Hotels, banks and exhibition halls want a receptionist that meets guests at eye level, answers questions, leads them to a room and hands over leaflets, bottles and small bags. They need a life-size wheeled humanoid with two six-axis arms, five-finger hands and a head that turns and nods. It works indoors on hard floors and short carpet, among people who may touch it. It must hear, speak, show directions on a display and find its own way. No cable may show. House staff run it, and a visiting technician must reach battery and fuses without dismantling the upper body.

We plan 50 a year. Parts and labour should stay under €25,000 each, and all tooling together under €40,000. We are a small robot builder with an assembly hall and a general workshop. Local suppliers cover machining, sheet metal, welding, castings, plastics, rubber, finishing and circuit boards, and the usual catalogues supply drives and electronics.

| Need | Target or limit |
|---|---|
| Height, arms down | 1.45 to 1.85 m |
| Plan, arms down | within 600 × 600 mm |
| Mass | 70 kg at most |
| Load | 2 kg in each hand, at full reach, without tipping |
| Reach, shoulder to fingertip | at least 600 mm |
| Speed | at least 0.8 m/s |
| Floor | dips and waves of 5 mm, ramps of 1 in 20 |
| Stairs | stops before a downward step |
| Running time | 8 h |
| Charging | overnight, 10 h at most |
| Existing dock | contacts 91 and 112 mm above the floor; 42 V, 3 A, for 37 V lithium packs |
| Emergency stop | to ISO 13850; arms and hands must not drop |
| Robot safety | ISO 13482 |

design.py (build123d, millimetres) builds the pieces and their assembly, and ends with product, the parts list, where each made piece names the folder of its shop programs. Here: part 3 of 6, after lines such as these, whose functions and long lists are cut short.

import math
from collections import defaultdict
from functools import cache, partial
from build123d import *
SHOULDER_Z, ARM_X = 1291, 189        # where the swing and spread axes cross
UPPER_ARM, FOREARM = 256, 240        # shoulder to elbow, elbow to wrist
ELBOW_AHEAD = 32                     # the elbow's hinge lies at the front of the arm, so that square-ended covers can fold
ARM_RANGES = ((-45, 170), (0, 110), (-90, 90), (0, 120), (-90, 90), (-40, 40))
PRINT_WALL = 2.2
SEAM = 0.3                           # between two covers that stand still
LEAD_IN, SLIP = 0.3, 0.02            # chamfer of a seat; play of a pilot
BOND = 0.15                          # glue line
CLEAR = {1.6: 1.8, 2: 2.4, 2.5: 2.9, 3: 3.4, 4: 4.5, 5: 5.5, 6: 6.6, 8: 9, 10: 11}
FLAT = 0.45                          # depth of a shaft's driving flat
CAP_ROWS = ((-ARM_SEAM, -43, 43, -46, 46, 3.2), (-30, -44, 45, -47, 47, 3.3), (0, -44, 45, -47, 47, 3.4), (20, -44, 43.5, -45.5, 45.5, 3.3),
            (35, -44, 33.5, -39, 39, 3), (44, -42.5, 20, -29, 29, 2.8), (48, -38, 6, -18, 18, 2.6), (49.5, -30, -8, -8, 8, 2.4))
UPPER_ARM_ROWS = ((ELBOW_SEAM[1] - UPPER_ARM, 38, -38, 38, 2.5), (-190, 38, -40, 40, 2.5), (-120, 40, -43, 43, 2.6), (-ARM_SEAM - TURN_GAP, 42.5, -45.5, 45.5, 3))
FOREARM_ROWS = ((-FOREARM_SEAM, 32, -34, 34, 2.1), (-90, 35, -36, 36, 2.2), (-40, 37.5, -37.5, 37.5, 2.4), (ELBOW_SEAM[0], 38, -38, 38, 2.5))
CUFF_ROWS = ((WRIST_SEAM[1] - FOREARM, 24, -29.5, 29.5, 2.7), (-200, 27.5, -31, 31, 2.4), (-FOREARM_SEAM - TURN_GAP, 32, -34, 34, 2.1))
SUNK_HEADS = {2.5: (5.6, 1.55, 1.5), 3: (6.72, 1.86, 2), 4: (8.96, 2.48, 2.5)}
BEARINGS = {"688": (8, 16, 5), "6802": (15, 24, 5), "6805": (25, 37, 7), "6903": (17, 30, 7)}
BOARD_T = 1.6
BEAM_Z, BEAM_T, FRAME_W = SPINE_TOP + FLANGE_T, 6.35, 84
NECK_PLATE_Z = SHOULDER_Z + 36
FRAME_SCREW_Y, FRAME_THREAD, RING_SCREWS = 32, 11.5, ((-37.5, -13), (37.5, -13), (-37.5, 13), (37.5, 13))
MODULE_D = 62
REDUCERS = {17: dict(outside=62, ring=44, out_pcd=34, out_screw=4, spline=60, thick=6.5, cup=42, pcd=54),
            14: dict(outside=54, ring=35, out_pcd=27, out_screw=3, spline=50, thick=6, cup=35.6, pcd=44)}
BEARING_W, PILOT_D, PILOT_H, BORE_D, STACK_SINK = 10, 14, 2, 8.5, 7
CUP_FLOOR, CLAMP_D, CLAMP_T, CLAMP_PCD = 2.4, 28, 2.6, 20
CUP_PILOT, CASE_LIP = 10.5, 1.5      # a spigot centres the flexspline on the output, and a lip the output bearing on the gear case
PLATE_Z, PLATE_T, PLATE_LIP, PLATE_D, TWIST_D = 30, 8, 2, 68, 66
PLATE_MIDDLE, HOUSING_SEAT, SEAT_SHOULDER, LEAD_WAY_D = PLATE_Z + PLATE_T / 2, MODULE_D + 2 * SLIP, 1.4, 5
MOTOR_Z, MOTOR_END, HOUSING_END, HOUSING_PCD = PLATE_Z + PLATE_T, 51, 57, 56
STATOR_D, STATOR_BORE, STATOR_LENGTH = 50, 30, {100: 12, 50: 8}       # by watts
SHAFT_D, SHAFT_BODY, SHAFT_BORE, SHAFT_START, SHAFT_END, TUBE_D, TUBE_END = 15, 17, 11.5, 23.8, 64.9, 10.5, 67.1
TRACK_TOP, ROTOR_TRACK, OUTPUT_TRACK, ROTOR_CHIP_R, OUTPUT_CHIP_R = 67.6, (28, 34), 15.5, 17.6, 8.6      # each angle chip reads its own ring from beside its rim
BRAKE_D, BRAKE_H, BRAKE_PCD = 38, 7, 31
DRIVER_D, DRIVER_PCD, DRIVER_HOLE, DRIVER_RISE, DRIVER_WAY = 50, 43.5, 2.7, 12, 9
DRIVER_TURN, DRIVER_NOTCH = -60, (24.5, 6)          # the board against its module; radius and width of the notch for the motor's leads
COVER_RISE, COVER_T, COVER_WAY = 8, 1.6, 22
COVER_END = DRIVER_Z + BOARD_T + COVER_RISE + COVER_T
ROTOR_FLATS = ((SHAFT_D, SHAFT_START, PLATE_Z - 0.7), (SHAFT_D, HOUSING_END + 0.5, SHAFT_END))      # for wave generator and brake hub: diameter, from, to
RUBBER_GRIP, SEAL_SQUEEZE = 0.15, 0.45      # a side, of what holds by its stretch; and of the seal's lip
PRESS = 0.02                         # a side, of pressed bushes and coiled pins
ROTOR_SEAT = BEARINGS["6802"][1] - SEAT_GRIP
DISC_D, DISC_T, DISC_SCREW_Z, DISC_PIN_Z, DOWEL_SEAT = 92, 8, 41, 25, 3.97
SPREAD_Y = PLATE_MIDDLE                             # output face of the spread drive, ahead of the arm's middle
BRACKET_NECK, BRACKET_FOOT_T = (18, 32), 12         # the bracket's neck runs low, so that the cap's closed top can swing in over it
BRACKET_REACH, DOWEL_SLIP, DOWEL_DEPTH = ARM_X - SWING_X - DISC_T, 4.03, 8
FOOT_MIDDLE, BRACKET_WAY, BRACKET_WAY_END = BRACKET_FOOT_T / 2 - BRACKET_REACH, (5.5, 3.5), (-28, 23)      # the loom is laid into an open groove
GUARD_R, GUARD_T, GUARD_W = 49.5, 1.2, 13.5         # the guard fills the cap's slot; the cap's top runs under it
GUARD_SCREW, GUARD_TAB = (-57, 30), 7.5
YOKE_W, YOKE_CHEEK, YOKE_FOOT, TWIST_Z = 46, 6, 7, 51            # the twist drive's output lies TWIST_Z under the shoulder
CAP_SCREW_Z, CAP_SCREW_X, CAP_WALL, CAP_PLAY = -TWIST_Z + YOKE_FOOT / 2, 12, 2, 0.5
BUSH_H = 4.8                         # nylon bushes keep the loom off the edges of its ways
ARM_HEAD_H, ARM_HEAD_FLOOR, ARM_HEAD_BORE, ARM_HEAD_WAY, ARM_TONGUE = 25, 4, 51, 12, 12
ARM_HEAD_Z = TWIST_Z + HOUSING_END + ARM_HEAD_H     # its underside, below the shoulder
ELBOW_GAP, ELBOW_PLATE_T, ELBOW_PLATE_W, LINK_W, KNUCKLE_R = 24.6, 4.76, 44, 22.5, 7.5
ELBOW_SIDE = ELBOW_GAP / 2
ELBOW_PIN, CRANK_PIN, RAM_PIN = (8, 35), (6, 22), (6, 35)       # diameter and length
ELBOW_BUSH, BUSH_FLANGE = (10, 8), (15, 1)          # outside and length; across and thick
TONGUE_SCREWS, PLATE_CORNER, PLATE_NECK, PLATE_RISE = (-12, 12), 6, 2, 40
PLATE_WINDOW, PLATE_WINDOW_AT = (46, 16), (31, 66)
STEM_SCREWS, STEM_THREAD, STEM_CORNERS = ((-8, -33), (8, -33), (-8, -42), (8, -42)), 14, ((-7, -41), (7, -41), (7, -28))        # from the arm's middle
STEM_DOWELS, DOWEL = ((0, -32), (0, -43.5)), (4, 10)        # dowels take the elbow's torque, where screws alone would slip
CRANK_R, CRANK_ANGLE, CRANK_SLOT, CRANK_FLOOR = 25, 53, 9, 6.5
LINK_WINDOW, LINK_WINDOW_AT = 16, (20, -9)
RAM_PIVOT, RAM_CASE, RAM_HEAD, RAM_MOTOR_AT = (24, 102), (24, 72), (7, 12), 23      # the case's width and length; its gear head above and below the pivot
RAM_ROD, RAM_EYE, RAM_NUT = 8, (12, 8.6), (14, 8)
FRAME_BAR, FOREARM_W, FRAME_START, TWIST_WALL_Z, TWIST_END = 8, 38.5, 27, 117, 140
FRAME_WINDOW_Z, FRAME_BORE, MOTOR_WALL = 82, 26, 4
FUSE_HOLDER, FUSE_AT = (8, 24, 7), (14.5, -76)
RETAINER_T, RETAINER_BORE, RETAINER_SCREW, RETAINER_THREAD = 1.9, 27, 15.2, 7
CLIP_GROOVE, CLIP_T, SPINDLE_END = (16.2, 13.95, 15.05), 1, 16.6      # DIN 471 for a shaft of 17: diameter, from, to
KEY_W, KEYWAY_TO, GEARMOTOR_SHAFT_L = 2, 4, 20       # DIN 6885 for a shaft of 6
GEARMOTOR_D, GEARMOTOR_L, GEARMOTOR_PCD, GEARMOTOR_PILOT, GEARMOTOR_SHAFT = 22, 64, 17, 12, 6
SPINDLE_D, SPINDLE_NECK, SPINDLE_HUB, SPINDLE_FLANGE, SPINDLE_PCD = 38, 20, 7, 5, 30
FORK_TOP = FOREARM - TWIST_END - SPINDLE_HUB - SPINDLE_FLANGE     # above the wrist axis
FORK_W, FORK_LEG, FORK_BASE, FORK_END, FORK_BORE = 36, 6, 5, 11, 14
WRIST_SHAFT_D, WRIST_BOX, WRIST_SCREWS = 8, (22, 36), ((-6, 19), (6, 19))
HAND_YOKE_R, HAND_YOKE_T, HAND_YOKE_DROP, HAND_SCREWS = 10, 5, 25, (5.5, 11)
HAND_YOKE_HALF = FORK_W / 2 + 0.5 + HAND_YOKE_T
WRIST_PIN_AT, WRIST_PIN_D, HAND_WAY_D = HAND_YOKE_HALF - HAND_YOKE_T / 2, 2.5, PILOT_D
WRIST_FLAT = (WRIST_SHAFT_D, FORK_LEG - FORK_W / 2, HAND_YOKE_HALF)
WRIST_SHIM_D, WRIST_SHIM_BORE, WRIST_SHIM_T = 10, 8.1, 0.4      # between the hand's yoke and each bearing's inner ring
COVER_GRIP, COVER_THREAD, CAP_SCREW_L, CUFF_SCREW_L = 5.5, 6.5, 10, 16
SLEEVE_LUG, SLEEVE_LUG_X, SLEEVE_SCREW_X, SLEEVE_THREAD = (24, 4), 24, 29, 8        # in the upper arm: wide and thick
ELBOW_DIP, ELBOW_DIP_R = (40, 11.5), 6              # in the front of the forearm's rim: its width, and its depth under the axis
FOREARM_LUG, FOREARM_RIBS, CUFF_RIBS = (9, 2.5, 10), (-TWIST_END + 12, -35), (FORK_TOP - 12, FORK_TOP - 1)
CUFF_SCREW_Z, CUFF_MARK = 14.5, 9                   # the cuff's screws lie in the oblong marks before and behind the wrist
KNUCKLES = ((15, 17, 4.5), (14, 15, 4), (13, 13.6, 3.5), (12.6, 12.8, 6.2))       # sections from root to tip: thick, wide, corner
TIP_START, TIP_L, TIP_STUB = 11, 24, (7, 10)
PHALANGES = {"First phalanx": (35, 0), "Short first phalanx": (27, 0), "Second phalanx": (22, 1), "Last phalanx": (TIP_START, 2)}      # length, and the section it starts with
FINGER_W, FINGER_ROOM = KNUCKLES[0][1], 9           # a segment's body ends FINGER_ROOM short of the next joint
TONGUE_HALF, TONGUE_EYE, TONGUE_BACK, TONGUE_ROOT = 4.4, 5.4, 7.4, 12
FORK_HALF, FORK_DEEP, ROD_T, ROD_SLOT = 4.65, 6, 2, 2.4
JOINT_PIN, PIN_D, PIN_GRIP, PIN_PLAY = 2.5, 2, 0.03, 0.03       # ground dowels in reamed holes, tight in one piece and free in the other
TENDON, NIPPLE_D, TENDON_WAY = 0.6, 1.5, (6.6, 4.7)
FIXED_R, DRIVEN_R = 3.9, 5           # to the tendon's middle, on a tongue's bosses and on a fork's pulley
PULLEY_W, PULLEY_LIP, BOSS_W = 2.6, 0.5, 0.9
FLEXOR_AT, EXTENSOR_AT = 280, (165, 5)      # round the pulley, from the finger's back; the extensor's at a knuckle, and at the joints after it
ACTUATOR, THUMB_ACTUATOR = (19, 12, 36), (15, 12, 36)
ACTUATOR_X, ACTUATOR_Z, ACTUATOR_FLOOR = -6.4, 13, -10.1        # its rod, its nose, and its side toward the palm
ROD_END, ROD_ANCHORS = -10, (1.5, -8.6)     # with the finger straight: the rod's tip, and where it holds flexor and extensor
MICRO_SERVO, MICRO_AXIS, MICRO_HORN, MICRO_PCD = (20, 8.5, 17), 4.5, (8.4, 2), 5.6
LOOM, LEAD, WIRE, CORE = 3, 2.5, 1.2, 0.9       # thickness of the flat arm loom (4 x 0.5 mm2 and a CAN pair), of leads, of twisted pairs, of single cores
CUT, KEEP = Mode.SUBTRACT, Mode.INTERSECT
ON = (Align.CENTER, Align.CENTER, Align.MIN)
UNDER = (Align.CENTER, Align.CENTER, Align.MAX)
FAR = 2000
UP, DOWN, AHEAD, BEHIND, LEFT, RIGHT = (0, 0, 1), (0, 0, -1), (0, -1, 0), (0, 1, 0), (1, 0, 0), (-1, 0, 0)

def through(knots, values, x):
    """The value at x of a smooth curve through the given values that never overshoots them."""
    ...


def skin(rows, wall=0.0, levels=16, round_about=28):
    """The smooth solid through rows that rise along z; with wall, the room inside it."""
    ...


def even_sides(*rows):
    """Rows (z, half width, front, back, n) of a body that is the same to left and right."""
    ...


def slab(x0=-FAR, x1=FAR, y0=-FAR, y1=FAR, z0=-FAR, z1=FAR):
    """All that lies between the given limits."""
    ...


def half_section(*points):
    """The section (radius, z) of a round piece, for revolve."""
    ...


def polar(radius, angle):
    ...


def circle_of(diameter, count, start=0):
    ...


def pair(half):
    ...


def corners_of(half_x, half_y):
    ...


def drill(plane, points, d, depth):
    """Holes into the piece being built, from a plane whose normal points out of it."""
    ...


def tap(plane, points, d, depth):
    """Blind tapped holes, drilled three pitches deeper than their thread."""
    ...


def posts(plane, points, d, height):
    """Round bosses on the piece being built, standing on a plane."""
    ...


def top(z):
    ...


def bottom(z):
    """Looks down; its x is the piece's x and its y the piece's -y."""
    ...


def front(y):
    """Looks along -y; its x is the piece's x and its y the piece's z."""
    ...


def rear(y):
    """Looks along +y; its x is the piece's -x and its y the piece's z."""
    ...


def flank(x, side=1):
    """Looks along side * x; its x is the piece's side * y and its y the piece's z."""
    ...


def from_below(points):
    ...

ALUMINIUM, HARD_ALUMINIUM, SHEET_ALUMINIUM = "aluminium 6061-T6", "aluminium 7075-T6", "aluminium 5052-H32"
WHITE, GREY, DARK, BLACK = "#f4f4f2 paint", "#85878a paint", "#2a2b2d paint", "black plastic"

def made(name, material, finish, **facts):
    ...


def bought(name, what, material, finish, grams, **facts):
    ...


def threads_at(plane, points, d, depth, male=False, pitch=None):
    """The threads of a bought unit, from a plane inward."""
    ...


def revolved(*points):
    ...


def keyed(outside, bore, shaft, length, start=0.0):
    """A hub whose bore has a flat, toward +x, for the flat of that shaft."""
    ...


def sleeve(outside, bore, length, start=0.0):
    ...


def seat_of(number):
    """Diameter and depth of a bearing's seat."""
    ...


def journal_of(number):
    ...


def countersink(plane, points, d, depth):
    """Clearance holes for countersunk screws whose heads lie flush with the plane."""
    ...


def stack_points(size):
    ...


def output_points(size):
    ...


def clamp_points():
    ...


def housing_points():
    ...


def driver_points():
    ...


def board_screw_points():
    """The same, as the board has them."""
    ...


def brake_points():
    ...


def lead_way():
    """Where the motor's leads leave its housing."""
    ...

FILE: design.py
def output_ring(size):
    r = REDUCERS[size]["ring"] / 2
    with BuildPart() as ring:
        revolve(half_section((BORE_D / 2, -PILOT_H), (PILOT_D / 2 - 0.4, -PILOT_H), (PILOT_D / 2 - 0.01, 0.4 - PILOT_H), (PILOT_D / 2 - 0.01, 0), (r, 0), (r, 7), (r + 1, 8),
                             (r, 9), (r, BEARING_W), (BORE_D / 2, BEARING_W)), Axis.Z)
        drill(bottom(0), output_points(size), REDUCERS[size]["out_screw"], 8)
        drill(top(BEARING_W), clamp_points(), 4, 7)
        drill(top(BEARING_W), [(0, 0)], CUP_PILOT, PILOT_H + 0.5)
    return ring.part


def outer_ring(size):
    r, outside = REDUCERS[size]["ring"] / 2 + 0.04, REDUCERS[size]["outside"] / 2
    with BuildPart() as ring:
        revolve(half_section((r, 1), (outside, 1), (outside, BEARING_W), (r, BEARING_W), (r, 9), (r + 1, 8), (r, 7)), Axis.Z)
        drill(bottom(0), stack_points(size), CLEAR[3], BEARING_W)
        drill(bottom(0), stack_points(size), 6, STACK_SINK)
    return ring.part


def gear_case(size):
    """Spaces the circular spline from the output bearing, centres both, and holds the grease."""
    unit = REDUCERS[size]
    end, inner, seat, mouth = PLATE_Z - unit["thick"], unit["ring"] / 2 + 1.5, (unit["outside"] + SLIP) / 2, BEARING_W - PILOT_H
    with BuildPart() as case:
        revolve(half_section((inner, BEARING_W), (seat, BEARING_W), (seat, mouth + LEAD_IN), (seat + LEAD_IN, mouth), (unit["outside"] / 2 + CASE_LIP, mouth),
                             (unit["outside"] / 2 + CASE_LIP, end + 2), (unit["spline"] / 2 + 0.3, end + 2), (unit["spline"] / 2, end + 1.7), (unit["spline"] / 2, end), (inner, end)), Axis.Z)
        drill(top(end), stack_points(size), CLEAR[3], end)
    return case.part


def circular_spline(size):
    unit = REDUCERS[size]
    with BuildPart() as spline:
        add(sleeve(unit["spline"], unit["cup"] + 0.1, unit["thick"], PLATE_Z - unit["thick"]))
        drill(top(PLATE_Z), stack_points(size), CLEAR[3], unit["thick"])
    return spline.part


def flexspline(size):
    r, floor = REDUCERS[size]["cup"] / 2, BEARING_W + CUP_FLOOR
    with BuildPart() as cup:
        revolve(half_section((CUP_PILOT / 2, BEARING_W), (CLAMP_D / 2, BEARING_W), (CLAMP_D / 2, BEARING_W + 0.6), (r, BEARING_W + 0.6), (r, PLATE_Z - 0.6), (r - 0.6, PLATE_Z - 0.6),
                             (r - 0.6, BEARING_W + 1.2), (CLAMP_D / 2, BEARING_W + 1.2), (CLAMP_D / 2, floor), (CUP_PILOT / 2, floor)), Axis.Z)
        drill(top(floor), clamp_points(), CLEAR[4], CUP_FLOOR)
    return cup.part


def wave_generator(size):
    return keyed(REDUCERS[size]["cup"] - 1.3, SHAFT_D + 2 * SLIP, SHAFT_D, 5.5, PLATE_Z - 6.2)


def output_threads(size):
    return threads_at(bottom(0), output_points(size), REDUCERS[size]["out_screw"], 8) + threads_at(top(BEARING_W), clamp_points(), 4, 7)


CROSSED_ROLLER = "crossed roller bearing with mounting holes and lip seal, for strain wave size {}"
STRAIN_WAVE = "strain wave reducer set, size {}, 100:1, {} N m"
for reducer, torque, grams in ((17, 31, 1.0), (14, 12, 0.7)):
    bought(f"Output ring {reducer}", CROSSED_ROLLER.format(reducer), "bearing steel", "steel", 100 * grams, threads=output_threads(reducer))(partial(output_ring, reducer))
    bought(f"Outer ring {reducer}", CROSSED_ROLLER.format(reducer), "bearing steel", "steel", 95 * grams)(partial(outer_ring, reducer))
    bought(f"Circular spline {reducer}", STRAIN_WAVE.format(reducer, torque), "steel", "blackened steel", 70 * grams)(partial(circular_spline, reducer))
    bought(f"Flexspline {reducer}", STRAIN_WAVE.format(reducer, torque), "steel", "steel", 25 * grams)(partial(flexspline, reducer))
    bought(f"Wave generator {reducer}", STRAIN_WAVE.format(reducer, torque), "steel", "steel", 45 * grams)(partial(wave_generator, reducer))


@made("Gear case 17", ALUMINIUM, "aluminium")
def make_gear_case_17():
    return gear_case(17)


@made("Gear case 14", ALUMINIUM, "aluminium")
def make_gear_case_14():
    return gear_case(14)


def cup_spigot(bore):
    """The lower corners of a clamp's section: its spigot passes through the flexspline into the output."""
    r, end = (CUP_PILOT - SLIP) / 2, BEARING_W - PILOT_H
    return (bore / 2, end), (r - LEAD_IN, end), (r, end + LEAD_IN), (r, BEARING_W + CUP_FLOOR)


@made("Cable tube", HARD_ALUMINIUM, "aluminium")
def make_cable_tube():
    """Clamps the flexspline, guards the cable inside the rotor shaft, and brings the output angle back to the board."""
    floor = BEARING_W + CUP_FLOOR
    with BuildPart() as tube:
        revolve(half_section(*cup_spigot(BORE_D), (CLAMP_D / 2, floor), (CLAMP_D / 2, floor + CLAMP_T), (TUBE_D / 2, floor + CLAMP_T), (TUBE_D / 2, TUBE_END - 0.3),
                             (TUBE_D / 2 - 0.3, TUBE_END), (BORE_D / 2, TUBE_END)), Axis.Z)
        drill(top(floor + CLAMP_T), clamp_points(), CLEAR[4], CLAMP_T)
    return tube.part


@made("Rotor shaft", "stainless steel 303", "steel")
def make_rotor_shaft():
    seat, body, shoulder = journal_of("6802") / 2, SHAFT_BODY / 2, MOTOR_Z
    with BuildPart() as shaft:
        revolve(half_section((SHAFT_BORE / 2, SHAFT_START), (seat - 0.4, SHAFT_START), (seat, SHAFT_START + 0.4), (seat, shoulder), (body, shoulder), (body, MOTOR_END - 0.3),
                             (body - 0.3, MOTOR_END), (seat, MOTOR_END), (seat, SHAFT_END - 0.4), (seat - 0.4, SHAFT_END), (SHAFT_BORE / 2, SHAFT_END)), Axis.Z)
        add([slab(x0=d / 2 - FLAT, z0=start, z1=end) for d, start, end in ROTOR_FLATS], mode=CUT)
    return shaft.part


def bearing_plate_cuts(size):
    """Seats and holes that every module's middle plate has: spline in front, motor housing and shaft bearing behind."""
    width = BEARINGS["6802"][2]
    start, end, spline, housing, seat = PLATE_Z - PLATE_LIP, MOTOR_Z + PLATE_LIP, REDUCERS[size]["spline"] / 2, HOUSING_SEAT / 2, ROTOR_SEAT / 2
    revolve(half_section((0, start - 1), (spline + LEAD_IN, start - 1), (spline + LEAD_IN, start), (spline, start + LEAD_IN), (spline, PLATE_Z), (seat - SEAT_SHOULDER, PLATE_Z), (seat - SEAT_SHOULDER, MOTOR_Z - width),
                         (seat, MOTOR_Z - width), (seat, MOTOR_Z - LEAD_IN), (seat + LEAD_IN, MOTOR_Z), (housing, MOTOR_Z), (housing, end - LEAD_IN), (housing + LEAD_IN, end),
                         (housing + LEAD_IN, end + 1), (0, end + 1)), Axis.Z, mode=CUT)
    drill(top(MOTOR_Z), stack_points(size), 3, PLATE_T + PLATE_LIP)
    drill(top(MOTOR_Z), housing_points(), 3, PLATE_T + PLATE_LIP)


@made("Twist plate", ALUMINIUM, "aluminium")
def make_twist_plate():
    with BuildPart() as plate:
        posts(top(PLATE_Z - PLATE_LIP), [(0, 0)], TWIST_D, PLATE_T + 2 * PLATE_LIP)
        bearing_plate_cuts(14)
    return plate.part


@made("Motor housing", ALUMINIUM, "aluminium")
def make_motor_housing():
    r, bore, seat, width = MODULE_D / 2, STATOR_D / 2 + SLIP, ROTOR_SEAT / 2, BEARINGS["6802"][2]
    with BuildPart() as housing:
        revolve(half_section((bore + 0.4, MOTOR_Z), (r - 0.4, MOTOR_Z), (r, MOTOR_Z + 0.4), (r, HOUSING_END), (seat - SEAT_SHOULDER, HOUSING_END), (seat - SEAT_SHOULDER, MOTOR_END + width),
                             (seat, MOTOR_END + width), (seat, MOTOR_END + LEAD_IN), (seat + LEAD_IN, MOTOR_END), (bore, MOTOR_END), (bore, MOTOR_Z + 0.4)), Axis.Z)
        drill(top(HOUSING_END), housing_points(), CLEAR[3], HOUSING_END - MOTOR_Z)
        drill(top(HOUSING_END), driver_points() + brake_points(), 2.5, HOUSING_END - MOTOR_END)
        drill(top(HOUSING_END), [lead_way()], LEAD_WAY_D, HOUSING_END - MOTOR_END)
    return housing.part


def stator(watts):
    return sleeve(STATOR_D, STATOR_BORE, STATOR_LENGTH[watts], MOTOR_END - STATOR_LENGTH[watts])


def rotor(watts):
    return sleeve(STATOR_BORE - 0.8, SHAFT_BODY + 0.04, STATOR_LENGTH[watts] - 2, MOTOR_END - STATOR_LENGTH[watts] + 1)


FRAMELESS = "frameless brushless motor 50 mm, 24 V {} W"
for power, grams in ((100, 1.0), (50, 0.67)):
    bought(f"Stator {power} W", FRAMELESS.format(power), "copper", "copper", 85 * grams)(partial(stator, power))
    bought(f"Rotor {power} W", FRAMELESS.format(power), "steel", "nickel", 32 * grams)(partial(rotor, power))

BRAKE = "spring-applied brake 38 mm, 24 V 5 W, 0.4 N m"


@bought("Brake body", BRAKE, "steel", "blackened steel", 38)
def make_brake_body():
    with BuildPart() as brake:
        add(sleeve(BRAKE_D, 20.2, BRAKE_H, HOUSING_END))
        countersink(top(HOUSING_END + BRAKE_H), brake_points(), 2.5, BRAKE_H)
    return brake.part


@bought("Brake hub", BRAKE, "steel", "steel", 6)
def make_brake_hub():
    return keyed(20, SHAFT_D + 2 * SLIP, SHAFT_D, BRAKE_H - 1, HOUSING_END + 0.5)


@bought("Rotor encoder ring", "magnetic encoder ring 28 x 34, 20 poles like the motor, on an aluminium dish for a shaft of 15", "aluminium", "#3a3a3a plastic", 5)
def make_rotor_encoder_ring():
    """Its lip stops on the shaft's end. The field of its short poles has died away where the output's chip lies."""
    bore, (inner, outer), low, high = SHAFT_D / 2 + SLIP, (d / 2 for d in ROTOR_TRACK), SHAFT_END - 0.3, SHAFT_END + 0.5
    return revolved((bore, SHAFT_END - 1.3), (bore + 2, SHAFT_END - 1.3), (bore + 2, low), (outer, low), (outer, TRACK_TOP), (inner, TRACK_TOP), (inner, high),
                    (SHAFT_BORE / 2 + 0.3, high), (SHAFT_BORE / 2 + 0.3, SHAFT_END), (bore, SHAFT_END))


@bought("Output encoder ring", "encoder magnet ring 10.5 x 15.5, sintered NdFeB N45SH, magnetised across, for the output's absolute angle", "neodymium", "#3a3a3a plastic", 1)
def make_output_encoder_ring():
    """Its lip stops on the tube's end."""
    bore, outer, low = TUBE_D / 2 + SLIP, OUTPUT_TRACK / 2, TUBE_END - 1.2
    return revolved((bore, low), (outer, low), (outer, TRACK_TOP), (BORE_D / 2, TRACK_TOP), (BORE_D / 2, TUBE_END), (bore, TUBE_END))


@bought("Grease seal", "V-ring V-10A, NBR", "rubber NBR", "black rubber", 0.4)
def make_grease_seal():
    """Grips the cable tube; its lip runs on the wave generator, and keeps the gear's grease from brake and encoders."""
    bore, back, lip = TUBE_D / 2 - RUBBER_GRIP, SHAFT_START - 4.5, SHAFT_START + SEAL_SQUEEZE
    return revolved((bore, back), (7.4, back), (7.8, back + 2.4), (6, back + 2.6), (8.9, lip - 1), (8.9, lip), (8.1, lip), (bore, back + 3.2))


@made("Driver board", "FR4", "green")
def make_driver_board():
    with BuildPart() as board:
        Cylinder(DRIVER_D / 2, BOARD_T, align=ON)
        drill(top(BOARD_T), [(0, 0)], DRIVER_WAY, BOARD_T)
        drill(top(BOARD_T), [polar(DRIVER_NOTCH[0], -DRIVER_TURN)], DRIVER_NOTCH[1], BOARD_T)
        drill(top(BOARD_T), board_screw_points(), DRIVER_HOLE, BOARD_T)
    return board.part


@bought("Loom grip", "split rubber cable grommet for a hole of 9 and a cable of 3", "rubber", "black rubber", 0.2)
def make_loom_grip():
    """Holds the loom in the board's hole, so that it twists along the tube and not at its plug."""
    r = DRIVER_WAY / 2 + RUBBER_GRIP
    return revolved((LOOM / 2, 0), (r, 0), (r, BOARD_T), (r + 0.8, BOARD_T), (r + 0.8, BOARD_T + 1), (LOOM / 2 + 0.8, BOARD_T + 1), (LOOM / 2, BOARD_T))


@made("Driver cover", "PA12", "#303030 plastic")
def make_driver_cover():
    """Keeps the harness off the swing drive's board."""
    r = MODULE_D / 2 + SEAM
    with BuildPart() as cover:
        revolve(half_section((r, HOUSING_END - 5), (r + COVER_T, HOUSING_END - 5), (r + COVER_T, COVER_END - 2), (r - 0.4, COVER_END), (COVER_WAY / 2, COVER_END), (COVER_WAY / 2, COVER_END - COVER_T),
                             (r - 1, COVER_END - COVER_T), (r, COVER_END - COVER_T - 1)), Axis.Z)
        drill(top(COVER_END), circle_of(40, 3, 30), 13, 2)
        drill(top(COVER_END), driver_points(), CLEAR[2.5], COVER_T)
    return cover.part


# ================================================================ Shoulder
def shoulder_plate_edges():
    """The edges that stand on the beam and carry the neck plate."""
    return front(BEAM_Z + BEAM_T - SHOULDER_Z), rear(NECK_PLATE_Z - SHOULDER_Z)


@made("Shoulder plate", ALUMINIUM, "aluminium")
def make_shoulder_plate():
    """Side of the shoulder frame, and middle plate of the swing drive."""
    low, high = (edge.origin.Y for edge in shoulder_plate_edges())
    with BuildPart() as plate:
        with BuildSketch(top(PLATE_Z - PLATE_LIP)):
            with Locations((0, (low + high) / 2)):
                RectangleRounded(FRAME_W, high - low, 3)
        extrude(amount=PLATE_T + 2 * PLATE_LIP)
        bearing_plate_cuts(17)
        drill(top(MOTOR_Z + PLATE_LIP), RING_SCREWS, 3, PLATE_T + 2 * PLATE_LIP)
        for edge in shoulder_plate_edges():
            tap(edge, [(way * FRAME_SCREW_Y, PLATE_MIDDLE) for way in (1, -1)], 5, FRAME_THREAD)
    return plate.part


@made("Shoulder disc", ALUMINIUM, "aluminium")
def make_shoulder_disc():
    with BuildPart() as disc:
        Cylinder(DISC_D / 2, DISC_T, align=ON)
        chamfer(disc.edges().filter_by(GeomType.CIRCLE), 0.8)
        drill(top(DISC_T), [(0, 0)], PILOT_D, DISC_T)
        countersink(top(DISC_T), output_points(17), 4, DISC_T)
        drill(top(DISC_T), pair(DISC_SCREW_Z), 5, DISC_T)
        drill(top(DISC_T), pair(DISC_PIN_Z), DOWEL_SEAT, DISC_T)
    return disc.part


def bracket_groove():
    """The loom's way in the bracket's back: down the foot and in along the neck."""
    (wide, deep), (x, y) = BRACKET_WAY, BRACKET_WAY_END
    with BuildPart() as groove:
        with BuildSketch(top(MOTOR_Z + PLATE_LIP - deep)):
            with BuildLine():
                FilletPolyline((-BRACKET_REACH - 8, -1), (FOOT_MIDDLE, -1), (FOOT_MIDDLE, y), (x, y), radius=8)
            trace(line_width=wide)
            with Locations((x, y)):
                Circle(wide / 2)
        extrude(amount=deep + 1, dir=UP)
    return groove.part


def guard_seat():
    """The notch across the bracket's foot, for the guard's tab."""
    return slab(-BRACKET_REACH - 5, BRACKET_FOOT_T + 5 - BRACKET_REACH, -GUARD_SCREW[1] - GUARD_TAB / 2, GUARD_TAB / 2 - GUARD_SCREW[1], MOTOR_Z + PLATE_LIP - BRACKET_WAY[1], MOTOR_Z + PLATE_LIP + 1)

@made("Shoulder bracket", HARD_ALUMINIUM, "aluminium")
def make_shoulder_bracket():
    """Middle plate of the spread drive, with a low neck to its foot on the shoulder disc. Its y points down."""
    middle, sole = PLATE_MIDDLE, flank(-BRACKET_REACH, -1)
    with BuildPart() as bracket:
        with BuildSketch(top(PLATE_Z - PLATE_LIP)) as outline:
            Circle(PLATE_D / 2)
            with Locations((0, sum(BRACKET_NECK) / 2)):
                Rectangle(BRACKET_REACH, BRACKET_NECK[1] - BRACKET_NECK[0], align=(Align.MAX, Align.CENTER))
            with Locations((FOOT_MIDDLE, 0)):
                Rectangle(BRACKET_FOOT_T, DISC_D)
            fillet([v for v in outline.vertices() if round(v.Y, 2) in BRACKET_NECK], 4.2)
        extrude(amount=PLATE_T + 2 * PLATE_LIP)
        bearing_plate_cuts(17)
        drill(sole, [(-DISC_SCREW_Z, middle), (DISC_SCREW_Z, middle)], CLEAR[5], BRACKET_FOOT_T)
        drill(sole, [(-DISC_PIN_Z, middle), (DISC_PIN_Z, middle)], DOWEL_SLIP, DOWEL_DEPTH)
        add([bracket_groove(), guard_seat()], mode=CUT)
        drill(top(MOTOR_Z + PLATE_LIP), from_below([GUARD_SCREW]), 3, PLATE_T + 2 * PLATE_LIP)
    return bracket.part


def cap_body(wall=0.0):
    return skin(CAP_ROWS, wall, 20)


@made("Shoulder guard", "PA12", WHITE)
def make_shoulder_guard():
    """Screwed to the bracket's foot, it lies flush in the slot of the shoulder cap and closes its top. About the shoulder's centre."""
    half, back, (_, z) = GUARD_W / 2, PLATE_T / 2 + PLATE_LIP, GUARD_SCREW
    low, high, foot = z - GUARD_TAB / 2 + BOND, z + GUARD_TAB / 2 - BOND, BRACKET_FOOT_T - BRACKET_REACH
    with BuildPart() as guard:
        add(cap_body())
        posts(front(GUARD_W), [(0, 0)], 2 * (GUARD_R + GUARD_T), 2 * GUARD_W)
        add(slab(x1=0, y0=-half, y1=half, z0=low), mode=KEEP)
        add([slab(foot + SEAM, -40, -half, half, low, high), slab(1 - BRACKET_REACH, foot + 1, back - BRACKET_WAY[1], back, low, high)])
        drill(front(-GUARD_W), [(0, 0)], 2 * GUARD_R, 2 * GUARD_W)
        drill(*facing(1, back, [GUARD_SCREW]), CLEAR[3], BRACKET_WAY[1])
    return guard.part


def cap_points():
    return [(-CAP_SCREW_X, CAP_SCREW_Z), (CAP_SCREW_X, CAP_SCREW_Z)]


@made("Shoulder yoke", HARD_ALUMINIUM, "aluminium")
def make_shoulder_yoke():
    """An angle from the spread drive's output to the twist drive's, about the shoulder's centre."""
    half, cheek = SPREAD_Y + YOKE_CHEEK, front(-SPREAD_Y - YOKE_CHEEK)
    with BuildPart() as yoke:
        with BuildSketch(cheek):
            Circle(YOKE_W / 2)
            Rectangle(YOKE_W, TWIST_Z, align=(Align.CENTER, Align.MAX))
        extrude(amount=-YOKE_CHEEK)
        with Locations((0, 0, -TWIST_Z)):
            Box(YOKE_W, 2 * half, YOKE_FOOT, align=ON)
        drill(cheek, [(0, 0)], PILOT_D, YOKE_CHEEK)
        countersink(cheek, output_points(17), 4, YOKE_CHEEK)
        drill(bottom(-TWIST_Z), [(0, 0)], PILOT_D, YOKE_FOOT)
        countersink(top(YOKE_FOOT - TWIST_Z), output_points(14), 3, YOKE_FOOT)
        for end in (cheek, rear(half)):
            tap(end, cap_points(), 2.5, COVER_THREAD)
    return yoke.part


@bought("Large cable bush", "nylon cable bush 14 x 11.5, ribbed", "nylon", "white plastic", 0.3)
def make_large_cable_bush():
    with BuildPart() as bush:
        add(sleeve(PILOT_D + 2 * PRESS, 11.5, BUSH_H))
        fillet(bush.edges().filter_by(GeomType.CIRCLE).group_by(SortBy.RADIUS)[0], 0.6)
    return bush.part


def half_at(rows, z, column):
    """How far out a body's skin lies at z: column 1 across, 3 fore and aft."""
    return abs(through([r[0] for r in rows], [r[column] for r in rows], z))


def facing(side, y, points):
    """The plane that looks ahead (-1) or behind (1) from that far out, and points (x, z) on it."""
    return (front(-y), points) if side < 0 else (rear(y), [(-x, z) for x, z in points])


def cap_screws(side):
    return facing(side, SPREAD_Y + YOKE_CHEEK + CAP_SCREW_L - COVER_GRIP, cap_points())


def sunk_wells(plane, points, length):
    """Holes for a cover's sunk screws, whose heads lie a little under its skin."""
    drill(plane.offset(5), points, SUNK_HEADS[2.5][0], 5)
    countersink(plane, points, 2.5, length)


@made("Left shoulder cap", "PA12", WHITE)
def make_left_shoulder_cap():
    """Two screws hold it from behind. The slot on its inner side passes the bracket's neck as the arm spreads."""
    seat, slot = SPREAD_Y + YOKE_CHEEK, GUARD_W / 2 + CAP_PLAY
    with BuildPart() as cap:
        add(cap_body())
        with BuildPart(mode=CUT):
            add(cap_body(CAP_WALL))
            for side, start in ((1, seat), (-1, seat + CAP_PLAY)):
                drill(*facing(side, start + 10, cap_points()), 8, 10)
        sunk_wells(*cap_screws(1), CAP_SCREW_L - COVER_GRIP)
        add(slab(x1=CAP_PLAY, y0=-slot, y1=slot), mode=CUT)
    return cap.part


@made("Right shoulder cap", "PA12", WHITE)
def make_right_shoulder_cap():
    return mirror(make_left_shoulder_cap(), Plane.XZ)


# ================================================================ Upper arm and elbow
def sleeve_points():
    return [(-SLEEVE_SCREW_X, 0), (SLEEVE_SCREW_X, 0)]


@made("Arm head", ALUMINIUM, "aluminium")
def make_arm_head():
    """Closes the twist drive over its board, and has a tongue for the elbow plates. In the module's coordinates."""
    end, r, seat, mouth = HOUSING_END + ARM_HEAD_H, TWIST_D / 2, HOUSING_SEAT / 2, HOUSING_END - PILOT_H
    with BuildPart() as head:
        revolve(half_section((ARM_HEAD_BORE / 2, HOUSING_END), (seat, HOUSING_END), (seat, mouth + LEAD_IN), (seat + LEAD_IN, mouth), (r, mouth), (r, end + ARM_TONGUE),
                             (ARM_HEAD_WAY / 2, end + ARM_TONGUE), (ARM_HEAD_WAY / 2, end - ARM_HEAD_FLOOR), (ARM_HEAD_BORE / 2, end - ARM_HEAD_FLOOR)), Axis.Z)
        add([slab(x0=ELBOW_SIDE, z0=end), slab(x1=-ELBOW_SIDE, z0=end)], mode=CUT)
        drill(top(end), housing_points(), CLEAR[3], ARM_HEAD_H)
        drill(flank(ELBOW_SIDE), [(y, end + ARM_TONGUE / 2) for y in TONGUE_SCREWS], 4, ELBOW_GAP)
        drill(flank(ELBOW_SIDE), [(0, end + ARM_TONGUE / 2)], DOWEL_SLIP, ELBOW_GAP)
        tap(top(end), sleeve_points(), 3, SLEEVE_THREAD)
    return head.part


def tongue_points():
    return [(ELBOW_AHEAD + x, UPPER_ARM - ARM_HEAD_Z - ARM_TONGUE / 2) for x in TONGUE_SCREWS]


def tongue_dowel():
    return [(ELBOW_AHEAD, tongue_points()[0][1])]


def seat_in(plane, d, depth):
    """A bearing seat with a lead-in."""
    drill(plane, [(0, 0)], d, depth)
    with Locations(plane):
        Cone(d / 2, d / 2 + LEAD_IN, LEAD_IN, align=UNDER, mode=CUT)


def plate_pins():
    """The reamed holes of an elbow plate, each with its size: for the hinge pin, the actuator's pin and the dowel."""
    return [([(0, 0)], ELBOW_PIN[0] - PIN_GRIP), ([RAM_PIVOT], RAM_PIN[0] - PIN_GRIP), (tongue_dowel(), DOWEL_SEAT)]


@made("Elbow plate", HARD_ALUMINIUM, "aluminium")
def make_elbow_plate():
    """Two of these hang from the arm head, with the actuator between them, and reach forward to the hinge."""
    ahead, behind, end = ELBOW_AHEAD - ELBOW_PLATE_W / 2, ELBOW_AHEAD + ELBOW_PLATE_W / 2, UPPER_ARM - ARM_HEAD_Z
    face = top(ELBOW_PLATE_T)
    with BuildPart() as plate:
        with BuildSketch() as plan:
            Polygon((PLATE_NECK, 0), polar(KNUCKLE_R, -50), (behind, PLATE_RISE), (behind, end), (ahead, end), (PLATE_NECK, PLATE_RISE), align=None)
            chamfer(plan.vertices().group_by(Axis.Y)[-1], PLATE_CORNER)
            Circle(KNUCKLE_R)
            fillet([v for v in plan.vertices() if abs(v.Y - PLATE_RISE) < 0.01], 12)
            with Locations(PLATE_WINDOW_AT):
                SlotOverall(*PLATE_WINDOW, rotation=90, mode=CUT)
        extrude(amount=ELBOW_PLATE_T)
        drill(face, tongue_points(), CLEAR[4], ELBOW_PLATE_T)
        for points, d in plate_pins():
            drill(face, points, d, ELBOW_PLATE_T)
    return plate.part


def stem_points(points=STEM_SCREWS):
    return [(ELBOW_AHEAD + x, y) for x, y in points]


def crank_pin(bend=0):
    return polar(CRANK_R, CRANK_ANGLE - bend)


def ram_length(bend):
    """From the actuator's pivot to its eye."""
    return math.dist(RAM_PIVOT, crank_pin(bend))


def crank_slot():
    return slab(-20, 40, CRANK_FLOOR, 50, -CRANK_SLOT / 2, CRANK_SLOT / 2)


@made("Elbow link", HARD_ALUMINIUM, "aluminium")
def make_elbow_link():
    """The slim knuckle between the covers: a forked crank for the actuator, and a stem for the forearm."""
    face = top(LINK_W / 2)
    with BuildPart() as link:
        with BuildSketch(face):
            Polygon((0, 0), *stem_points(STEM_CORNERS), crank_pin(), align=None)
            offset(amount=KNUCKLE_R)
        extrude(amount=-LINK_W)
        add(crank_slot(), mode=CUT)
        drill(face, [(0, 0)], ELBOW_BUSH[0], LINK_W)
        drill(face, [crank_pin()], CRANK_PIN[0] - PIN_GRIP, LINK_W)
        drill(face, [LINK_WINDOW_AT], LINK_WINDOW, LINK_W)
        drill(face, stem_points(STEM_DOWELS), DOWEL_SEAT, LINK_W)
        tap(bottom(-LINK_W / 2), from_below(stem_points()), 4, STEM_THREAD)
    return link.part


@bought("Elbow bush", "flanged plain bearing bush 8 x 10 x 8, sintered bronze", "bronze", "bronze", 2)
def make_elbow_bush():
    (outside, length), (across, thick), bore = ELBOW_BUSH, BUSH_FLANGE, (ELBOW_PIN[0] + PIN_PLAY) / 2
    return revolved((bore, thick - length), (outside / 2 + PRESS, thick - length), (outside / 2 + PRESS, 0), (across / 2, 0), (across / 2, thick), (bore, thick))


# 0.045 N m at 12000 rpm, through 9:1 and a lead of 2 at 80 %, gives 1000 N at 44 mm a second
ELBOW_ACTUATOR = ("linear servo actuator: brushless motor 22 mm, 24 V 60 W, gears 9:1, ball screw 8 x 2, spring-applied brake, absolute encoder and CAN driver; "
                  "44 mm stroke, 1000 N, 2000 N peak, bushed eyes")


@bought("Elbow actuator", ELBOW_ACTUATOR, "aluminium", "aluminium", 340)
def make_elbow_actuator():
    """About its pivot; the screw runs along -y, with the motor behind it."""
    (wide, long), (above, below) = RAM_CASE, RAM_HEAD
    stroke = ram_length(ARM_RANGES[3][1]) - ram_length(0)
    with BuildPart() as case:
        with BuildSketch(front(above)):
            SlotCenterPoint((RAM_MOTOR_AT / 2, 0), (0, 0), wide)
        extrude(amount=above + below)
        with BuildSketch(front(-below)):
            with Locations((0, 0), (RAM_MOTOR_AT, 0)):
                Circle(GEARMOTOR_D / 2)
            Rectangle(RAM_MOTOR_AT, 16, align=(Align.MIN, Align.CENTER))
        extrude(amount=long - below)
        drill(top(wide / 2), [(0, 0)], RAM_PIN[0] + PIN_PLAY, wide)
        drill(front(-long), [(0, 0)], RAM_ROD + 2 * PIN_PLAY, long - below)
        drill(rear(0.2 - below), [(0, 0)], RAM_NUT[0] + 0.2, stroke + RAM_NUT[1] + 0.4)
    return case.part


@bought("Elbow actuator rod", ELBOW_ACTUATOR, "steel", "steel", 40)
def make_elbow_actuator_rod():
    """About its eye."""
    (across, thick), end = RAM_EYE, ram_length(0) - RAM_HEAD[1]
    with BuildPart() as rod:
        Cylinder(across / 2, thick)
        posts(rear(0), [(0, 0)], RAM_ROD, end)
        posts(front(end), [(0, 0)], *RAM_NUT)
        drill(top(thick / 2), [(0, 0)], CRANK_PIN[0] + PIN_PLAY, thick)
    return rod.part


def cover_body(rows, wall=0.0):
    return skin(even_sides(*rows), wall, 6)


@made("Upper arm cover", "PA12", WHITE)
def make_upper_arm_cover():
    """Slides up from the elbow. Two screws, reached through its open end, hold its lugs under the arm head."""
    wide, thick = SLEEVE_LUG
    with BuildPart() as cover:
        add(cover_body(UPPER_ARM_ROWS))
        with BuildPart(mode=CUT):
            add(cover_body(UPPER_ARM_ROWS, PRINT_WALL))
            add([slab(*sorted((way * SLEEVE_LUG_X, way * FAR)), -wide / 2, wide / 2, -ARM_HEAD_Z - thick, -ARM_HEAD_Z) for way in (1, -1)], mode=CUT)
        drill(top(-ARM_HEAD_Z), sleeve_points(), CLEAR[3], thick)
    return cover.part


# ================================================================ Forearm and wrist
def gearmotor_points():
    return circle_of(GEARMOTOR_PCD, 3)


def retainer_points():
    return corners_of(RETAINER_SCREW, RETAINER_SCREW)


@made("Forearm frame", ALUMINIUM, "aluminium")
def make_forearm_frame():
    """A bar on the link's stem, and a block for the twist motor and its bearings. About the arm's middle at the elbow."""
    half, side, (outside, width) = FOREARM_W / 2, flank(-FOREARM_W / 2, -1), seat_of("6903")
    with BuildPart() as frame:
        add(slab(-half, FRAME_BAR - half, -half, half, -TWIST_END, -FRAME_START))
        add(slab(-half, half, -half, half, -TWIST_END, -TWIST_WALL_Z))
        with BuildSketch(side):
            with Locations((0, -FRAME_WINDOW_Z)):
                SlotOverall(54, 20, rotation=90)
        extrude(amount=-FRAME_BAR, mode=CUT)
        drill(side, STEM_SCREWS, CLEAR[4], FRAME_BAR)
        drill(side, STEM_DOWELS, DOWEL_SLIP, FRAME_BAR)
        end = bottom(-TWIST_END)
        seat_in(end, outside, 2 * width)
        drill(end, [(0, 0)], FRAME_BORE, TWIST_END - TWIST_WALL_Z - MOTOR_WALL)
        drill(end, [(0, 0)], GEARMOTOR_PILOT, TWIST_END - TWIST_WALL_Z)
        drill(end, gearmotor_points(), CLEAR[2.5], TWIST_END - TWIST_WALL_Z)
        tap(end, retainer_points(), 2.5, RETAINER_THREAD)
    return frame.part


@bought("Forearm fuse", "in-line electronic fuse, 24 V 3 A, that stays open until its supply is switched off, self-adhesive, four more cores passed through", "nylon", BLACK, 3)
def make_forearm_fuse():
    """Guards the thinner lead that runs on to wrist and hand."""
    with BuildPart() as holder:
        Box(*FUSE_HOLDER, align=ON)
        fillet(holder.edges().filter_by(Axis.Y).group_by(Axis.Z)[-1], 2)
    return holder.part


@made("Bearing retainer", "stainless steel 304", "steel")
def make_bearing_retainer():
    """Keeps the twist bearings in the frame against a pull on the hand."""
    with BuildPart() as plate:
        with BuildSketch():
            RectangleRounded(FOREARM_W, FOREARM_W, 4)
            Circle(RETAINER_BORE / 2, mode=CUT)
        extrude(amount=RETAINER_T)
        drill(top(RETAINER_T), retainer_points(), CLEAR[2.5], RETAINER_T)
    return plate.part


def circlip(groove, thick, wide):
    with BuildPart() as clip:
        with BuildSketch():
            with Locations((0.4, 0)):
                Circle(groove / 2 + wide)
            with Locations((-groove / 2 - 1.7, 2.6), (-groove / 2 - 1.7, -2.6)):
                Circle(1.9)
                Circle(0.85, mode=CUT)
            Circle(groove / 2, mode=CUT)
            Rectangle(groove, 1.2, align=(Align.MAX, Align.CENTER), mode=CUT)
        extrude(amount=thick)
    return clip.part


@bought("Spindle clip", "retaining ring (circlip) DIN 471, 17 x 1", "spring steel", "blackened steel", 0.8, flexible=True)
def make_spindle_clip():
    return circlip(CLIP_GROOVE[0], CLIP_T, 1.9)


TWIST_MOTOR = "coreless motor 24 V 15 W with planetary gearbox 150:1, absolute magnetic encoder and CAN driver, 22 mm, keyed shaft"


@bought("Twist motor", TWIST_MOTOR, "steel", "blackened steel", 135, threads=threads_at(bottom(0), gearmotor_points(), 2.5, 5.5))
def make_twist_motor():
    with BuildPart() as motor:
        revolve(half_section((3.03, -2), (5.98, -2), (5.98, 0), (GEARMOTOR_D / 2, 0), (GEARMOTOR_D / 2, GEARMOTOR_L), (0, GEARMOTOR_L), (0, 12), (6, 12), (6, 8), (3.03, 8)), Axis.Z)
        drill(bottom(0), gearmotor_points(), 2.5, 5.5)
    return motor.part


@bought("Twist motor shaft", TWIST_MOTOR, "steel", "steel", 12)
def make_twist_motor_shaft():
    end, r = -GEARMOTOR_SHAFT_L, GEARMOTOR_SHAFT / 2 - 0.01
    with BuildPart() as shaft:
        revolve(half_section((0, end), (r, end), (r, 8.05), (5.9, 8.05), (5.9, 11.95), (0, 11.95)), Axis.Z)
        add(slab(0, KEYWAY_TO - 0.2, SLIP / 2 - KEY_W / 2, KEY_W / 2 - SLIP / 2, end + 1, end + 13))
    return shaft.part


def spindle_points():
    return [polar(SPINDLE_PCD / 2, angle) for angle in (15, 165, 195, 345)]


def spindle_blank():
    low, r, seat = -SPINDLE_HUB - SPINDLE_FLANGE, GEARMOTOR_SHAFT / 2, journal_of("6903") / 2
    return revolved((r, low), (SPINDLE_D / 2, low), (SPINDLE_D / 2, -SPINDLE_HUB), (SPINDLE_NECK / 2, -SPINDLE_HUB), (SPINDLE_NECK / 2, 0), (seat, 0), (seat, SPINDLE_END - LEAD_IN),
                    (seat - LEAD_IN, SPINDLE_END), (r, SPINDLE_END))


@made("Twist spindle", HARD_ALUMINIUM, "aluminium")
def make_twist_spindle():
    """z = 0 is its shoulder against the lower bearing. It hangs on its clip, and floats on the motor's key."""
    groove, start, end = CLIP_GROOVE
    with BuildPart() as spindle:
        add(spindle_blank())
        add(sleeve(SPINDLE_NECK, groove, end - start, start), mode=CUT)
        add(slab(0, KEYWAY_TO, -KEY_W / 2, KEY_W / 2), mode=CUT)
        drill(top(-SPINDLE_HUB), spindle_points(), 3, SPINDLE_FLANGE)
    return spindle.part


@made("Wrist fork", ALUMINIUM, "aluminium")
def make_wrist_fork():
    half = FORK_W / 2
    with BuildPart() as fork:
        with BuildSketch(front(half)) as outline:
            Circle(FORK_END)
            Polygon((-FORK_END, 0), (FORK_END, 0), (FORK_END, FORK_TOP - 30), (half, FORK_TOP - 12), (half, FORK_TOP), (-half, FORK_TOP), (-half, FORK_TOP - 12),
                    (-FORK_END, FORK_TOP - 30), align=None)
            fillet([v for v in outline.vertices() if abs(v.Y - FORK_TOP + 30) < 0.01], 10)
        extrude(amount=FORK_W)
        with BuildSketch(flank(-half)):
            with Locations((0, FORK_TOP - FORK_BASE)):
                RectangleRounded(FORK_W - 2 * FORK_LEG, 2 * FORK_TOP, 4.2, align=(Align.CENTER, Align.MAX))
        extrude(amount=FORK_W, mode=CUT)
        drill(top(FORK_TOP), spindle_points(), CLEAR[3], FORK_BASE)
        for wall in (front(-half), rear(half)):
            seat_in(wall, *seat_of("688"))
            drill(wall, [(0, 0)], FORK_BORE, FORK_LEG)
            drill(wall, [(0, CUFF_SCREW_Z)], 2.5, FORK_LEG)
        countersink(front(-half), WRIST_SCREWS, 3, FORK_LEG)
    return fork.part


WRIST_MOTOR = "coreless motor 24 V 15 W with right-angle planetary gearbox 150:1, hollow output, absolute magnetic encoder and CAN driver"


@bought("Wrist motor", WRIST_MOTOR, "steel", "steel", 165, threads=threads_at(front(FORK_LEG - FORK_W / 2), WRIST_SCREWS, 3, 6))
def make_wrist_motor():
    half, (wide, high) = FORK_W / 2 - FORK_LEG, WRIST_BOX
    with BuildPart() as motor:
        with BuildSketch(front(-half)):
            with Locations((0, high / 2 - wide / 2)):
                RectangleRounded(wide, high, 5)
        extrude(amount=0.2 - 2 * half)
        posts(top(high - wide / 2), [(0, 0)], GEARMOTOR_D, 50)
        drill(front(-half), [(0, 0)], 12.06, 2 * half)
        drill(front(-3), [(0, 0)], 19, 6)
        drill(front(-half), WRIST_SCREWS, 3, 6)
    return motor.part


@bought("Wrist motor output", WRIST_MOTOR, "steel", "steel", 18)
def make_wrist_motor_output():
    with BuildPart() as output:
        add(keyed(12, WRIST_SHAFT_D + 2 * SLIP, WRIST_SHAFT_D, 23.4, -11.7))
        add(sleeve(18.6, 11, 5.9, -2.95))
    return output.part


@made("Wrist shaft", "stainless steel 303", "steel")
def make_wrist_shaft():
    """Slides through the yoke, both bearings and the drive; two spring pins hold it in the yoke."""
    with BuildPart() as shaft:
        Cylinder((WRIST_SHAFT_D - SLIP) / 2, 2 * HAND_YOKE_HALF)
        chamfer(shaft.edges().filter_by(GeomType.CIRCLE), 0.4)
        drill(flank(WRIST_SHAFT_D), pair(WRIST_PIN_AT), WRIST_PIN_D, 2 * WRIST_SHAFT_D)
        add(slab(x0=WRIST_FLAT[0] / 2 - FLAT, z0=WRIST_FLAT[1]), mode=CUT)
    return shaft.part


@bought("Wrist shim", "shim ring 8 x 10 x 0.4, stainless steel", "stainless steel", "steel", 0.1)
def make_wrist_shim():
    """Leads the hand's thrust into the bearing, and keeps the yoke off the fork. Grease holds it on the yoke until the shaft is in."""
    return sleeve(WRIST_SHIM_D, WRIST_SHIM_BORE, WRIST_SHIM_T)


@made("Hand yoke", HARD_ALUMINIUM, "aluminium")
def make_hand_yoke():
    half = HAND_YOKE_HALF
    with BuildPart() as yoke:
        with BuildSketch(front(half)):
            Circle(HAND_YOKE_R)
            Rectangle(2 * HAND_YOKE_R, HAND_YOKE_DROP, align=(Align.CENTER, Align.MAX))
        extrude(amount=2 * half)
        with BuildSketch(flank(-HAND_YOKE_R)):
            with Locations((0, HAND_YOKE_T - HAND_YOKE_DROP)):
                RectangleRounded(2 * (half - HAND_YOKE_T), 80, 4.2, align=(Align.CENTER, Align.MIN))
        extrude(amount=2 * HAND_YOKE_R, mode=CUT)
        drill(front(-half), [(0, 0)], WRIST_SHAFT_D, 2 * half)
        drill(flank(HAND_YOKE_R), [(way * WRIST_PIN_AT, 0) for way in (1, -1)], WRIST_PIN_D, 2 * HAND_YOKE_R)
        drill(bottom(-HAND_YOKE_DROP), corners_of(*HAND_SCREWS), CLEAR[3], HAND_YOKE_T)
        drill(bottom(-HAND_YOKE_DROP), [(0, 0)], HAND_WAY_D, HAND_YOKE_T)
    return yoke.part


@made("Forearm cover", "PA12", WHITE)
def make_forearm_cover():
    """Slides up from the wrist, with two ribs on the frame's bar; two of the retainer's screws hold its lugs. Its rim dips round the elbow's link."""
    (wide, thick, rise), seat, half, bar = FOREARM_LUG, -TWIST_END - RETAINER_T, FOREARM_W / 2 + BOND, (FRAME_BAR - FOREARM_W) / 2
    corners = [Rot(0, 0, math.degrees(math.atan2(y, x))) for x, y in retainer_points()[::2]]
    start, screw = SPINDLE_D / 2 + SEAM, math.hypot(RETAINER_SCREW, RETAINER_SCREW)
    with BuildPart() as cover:
        add(cover_body(FOREARM_ROWS))
        with BuildPart(mode=CUT):
            add(cover_body(FOREARM_ROWS, PRINT_WALL))
            with BuildPart(mode=CUT):
                add([turn * slab(start, 50, -wide / 2, wide / 2, seat - thick, seat + rise) for turn in corners])
                add(slab(bar - PRINT_WALL / 2, bar + PRINT_WALL / 2, -50, 50, *FOREARM_RIBS))
                add(slab(-half, half, -half, half, z0=seat), mode=CUT)
        add([turn * slab(start, screw + 6, -wide / 2, wide / 2, seat - thick, seat) for turn in corners])
        add([turn * slab(0, screw + CLEAR[2.5] / 2, -CLEAR[2.5] / 2, CLEAR[2.5] / 2, z1=seat) for turn in corners], mode=CUT)
        with BuildSketch(front(0)):
            with Locations((0, -ELBOW_DIP[1])):
                RectangleRounded(ELBOW_DIP[0], 40, ELBOW_DIP_R, align=(Align.CENTER, Align.MIN))
        extrude(amount=50, mode=CUT)
    return cover.part


def cuff_screws(side):
    return facing(side, FORK_W / 2 + CUFF_SCREW_L - COVER_GRIP, [(0, CUFF_SCREW_Z - FOREARM)])


@made("Cuff", "PA12", WHITE)
def make_cuff():
    """Slides up over the wrist fork, which centres it on four ribs, and runs down almost into the hand."""
    half, (low, high), rib = FORK_W / 2, (z - FOREARM for z in CUFF_RIBS), PRINT_WALL / 2
    leg = FORK_LEG / 2 - half
    with BuildPart() as cuff:
        add(cover_body(CUFF_ROWS))
        with BuildPart(mode=CUT):
            add(cover_body(CUFF_ROWS, PRINT_WALL))
            with BuildPart(mode=CUT):
                add([slab(-rib, rib, -50, 50, low, high), slab(-50, 50, leg - rib, leg + rib, low, high)])
                add(slab(-half - BOND, half + BOND, -half - BOND, half + BOND), mode=CUT)
            for side in (1, -1):
                drill(*facing(side, half + 20, cuff_screws(side)[1]), 8, 20)
        for side in (1, -1):
            heads, points = cuff_screws(side)
            with BuildSketch(heads):
                SlotCenterPoint((0, -FOREARM), points[0], CUFF_MARK)
            extrude(amount=5, mode=CUT)
            countersink(heads, points, 2.5, CUFF_SCREW_L - COVER_GRIP)
    return cuff.part


# ================================================================ Fingers
def finger_tongue(bosses=True):
    """The two leaves that carry a joint's pin, about that joint. The tendons of the next joint wind on their bosses."""
    slot = TENDON_WAY[1] / 2
    with BuildPart() as tongue:
        with BuildSketch(front(TONGUE_HALF)):
            Circle(TONGUE_EYE)
            with Locations((TONGUE_EYE, 0)):
                Rectangle(TONGUE_BACK, TONGUE_ROOT, align=(Align.MAX, Align.MIN))
        extrude(amount=2 * TONGUE_HALF)
        add(slab(y0=-slot, y1=slot), mode=CUT)
        if bosses:
            for leaf in (front(slot), rear(-slot)):
                posts(leaf, [(0, 0)], 2 * FIXED_R - TENDON, BOSS_W)
            drill(front(-TONGUE_HALF), [(0, FIXED_R)], NIPPLE_D, 2 * TONGUE_HALF)
        drill(front(-TONGUE_HALF), [(0, 0)], JOINT_PIN + PIN_PLAY, 2 * TONGUE_HALF)
    return tongue.part


def pulley_anchors(joint):
    return FLEXOR_AT, EXTENSOR_AT[joint > 0]


def fork_pulley(joint):
    """The grooved pulley in the middle of a fork, on a web to the fork's floor."""
    r, half = DRIVEN_R - TENDON / 2, PULLEY_W / 2
    with BuildPart() as pulley:
        add(Location(front(0)) * revolved((0, -half), (r + PULLEY_LIP, -half), (r, 0), (r + PULLEY_LIP, half), (0, half)))
        add(slab(TENDON_WAY[0] / 2, KNUCKLES[joint][0] / 2 - 0.4, -half, half, -FORK_DEEP, -1))
        drill(front(-half), [polar(r - PULLEY_LIP, angle) for angle in pulley_anchors(joint)], NIPPLE_D, PULLEY_W)
    return pulley.part


def phalanx(name):
    """A tapered finger segment along -z: a rounded fork at its own joint and, but for the last, a way for the tendons and a tongue at the next."""
    length, joint = PHALANGES[name]
    wide, tongue, (thick, across) = KNUCKLES[joint][1], joint < 2, TENDON_WAY
    with BuildPart() as segment:
        for section, z in zip(KNUCKLES[joint:], (0, tongue * FINGER_ROOM - length)):
            with BuildSketch(top(z)):
                RectangleRounded(*section)
        loft()
        with BuildSketch():
            RectangleRounded(*KNUCKLES[joint])
            split(bisect_by=Plane.YZ, keep=Keep.BOTTOM)
        revolve(axis=Axis.Y, revolution_arc=180)
        add(slab(y0=-FORK_HALF, y1=FORK_HALF, z0=-FORK_DEEP), mode=CUT)
        if tongue:
            Box(thick, across, length, align=UNDER, mode=CUT)
            add(Pos(0, 0, -length) * finger_tongue(bosses=joint == 0))
        if joint == 0:
            add(slab(x1=0, y0=-ROD_SLOT / 2, y1=ROD_SLOT / 2, z0=ROD_END - 1.5), mode=CUT)
        add(fork_pulley(joint))
        drill(front(-wide / 2), [(0, 0)], JOINT_PIN - PIN_GRIP, wide)
    return segment.part


@made("First phalanx", "PA12", WHITE)
def make_first_phalanx():
    return phalanx("First phalanx")


@made("Short first phalanx", "PA12", WHITE)
def make_short_first_phalanx():
    """Of the index, the little finger and the thumb."""
    return phalanx("Short first phalanx")


@made("Second phalanx", "PA12", WHITE)
def make_second_phalanx():
    return phalanx("Second phalanx")


@made("Last phalanx", "PA12", WHITE)
def make_last_phalanx():
    with BuildPart() as segment:
        add(phalanx("Last phalanx"))
        posts(bottom(-TIP_START), [(0, 0)], *TIP_STUB)
    return segment.part


@made("Fingertip", "rubber CR", "#1c1c1c rubber")
def make_fingertip():
    root, bore, floor = KNUCKLES[-1][1] / 2, TIP_STUB[0] / 2 + 0.05, TIP_STUB[1] + BOND
    with BuildPart() as tip:
        with BuildSketch(Plane.XZ) as section:
            Polygon((0, TIP_L), (0, floor), (bore, floor), (bore, 0), (root, 0), (root - 0.3, TIP_L / 2), (root / 2, TIP_L), align=None)
            fillet([v for v in section.vertices() if v.Y == TIP_L / 2], 45)
            fillet(section.vertices().group_by(Axis.Y)[-1].sort_by(Axis.X)[-1], 3.6)
        revolve(axis=Axis.Z)
    return tip.part


ACTUATORS = "micro linear actuator: {} mm coreless motor beside a self-locking lead screw, potentiometer and bus driver with current limit, 12 V, 10 mm stroke, {} N"


def actuator_room(size, grow=0.0, past=0.0):
    """About the knuckle that it bends; past runs it on toward the back of the hand."""
    long, wide, high = size
    return slab(ACTUATOR_FLOOR, ACTUATOR_FLOOR + long + past, -wide / 2 - grow, wide / 2 + grow, ACTUATOR_Z - grow, ACTUATOR_Z + high + grow)


def actuator_case(size):
    with BuildPart() as case:
        add(actuator_room(size))
        with Locations((ACTUATOR_X, 0, ACTUATOR_Z)):
            Box(ROD_T + 0.1, ROD_T + 0.1, 6, align=ON, mode=CUT)
        with Locations((ACTUATOR_X, 0, ACTUATOR_Z + 6)):
            Box(6.1, 6.1, 14, align=ON, mode=CUT)
    return case.part


def actuator_rod():
    """With the finger straight, z = 0 lies beside the knuckle's pulley."""
    nut = ACTUATOR_Z + 6.2
    with BuildPart() as rod:
        add(slab(-ROD_T / 2, ROD_T / 2, -ROD_T / 2, ROD_T / 2, ROD_END, nut))
        with Locations((0, 0, nut)):
            Box(6, 6, 3.8, align=ON)
        drill(flank(ROD_T / 2), [(0, z) for z in ROD_ANCHORS], TENDON + 0.1, ROD_T)
    return rod.part


@bought("Finger actuator", ACTUATORS.format(10, 100), "aluminium", "blackened steel", 22)
def make_finger_actuator():
    return actuator_case(ACTUATOR)


@bought("Actuator rod", ACTUATORS.format(10, 100), "steel", "steel", 2)
def make_actuator_rod():
    return actuator_rod()


@bought("Thumb actuator", ACTUATORS.format(8, 60), "aluminium", "blackened steel", 17)
def make_thumb_actuator():
    return actuator_case(THUMB_ACTUATOR)


@bought("Thumb actuator rod", ACTUATORS.format(8, 60), "steel", "steel", 2)
def make_thumb_actuator_rod():
    return actuator_rod()


def rod_way(reach):
    """The slot in which an actuator's rod runs, from its floor to that far toward the back."""
    return slab(ACTUATOR_X - ROD_SLOT / 2, reach, -ROD_SLOT / 2, ROD_SLOT / 2, 0, ACTUATOR_Z + 1)


# ================================================================ Thumb and palm
THUMB_SERVO = "micro servo 20 x 8.5 x 17 with two lugs, coreless motor, steel gears, potentiometer, 12 V bus, 0.1 N m, 0.6 N m at stall"


def micro_points():
    return [(0, -MICRO_PCD / 2), (0, MICRO_PCD / 2)]


def micro_case(grow=0.0, rise=0.0):
    """The room of a micro servo, about its axis; its top face is at z = 0."""
    long, wide, high = MICRO_SERVO
    return slab(MICRO_AXIS - long - grow, MICRO_AXIS + grow, -wide / 2 - grow, wide / 2 + grow, -high, rise)
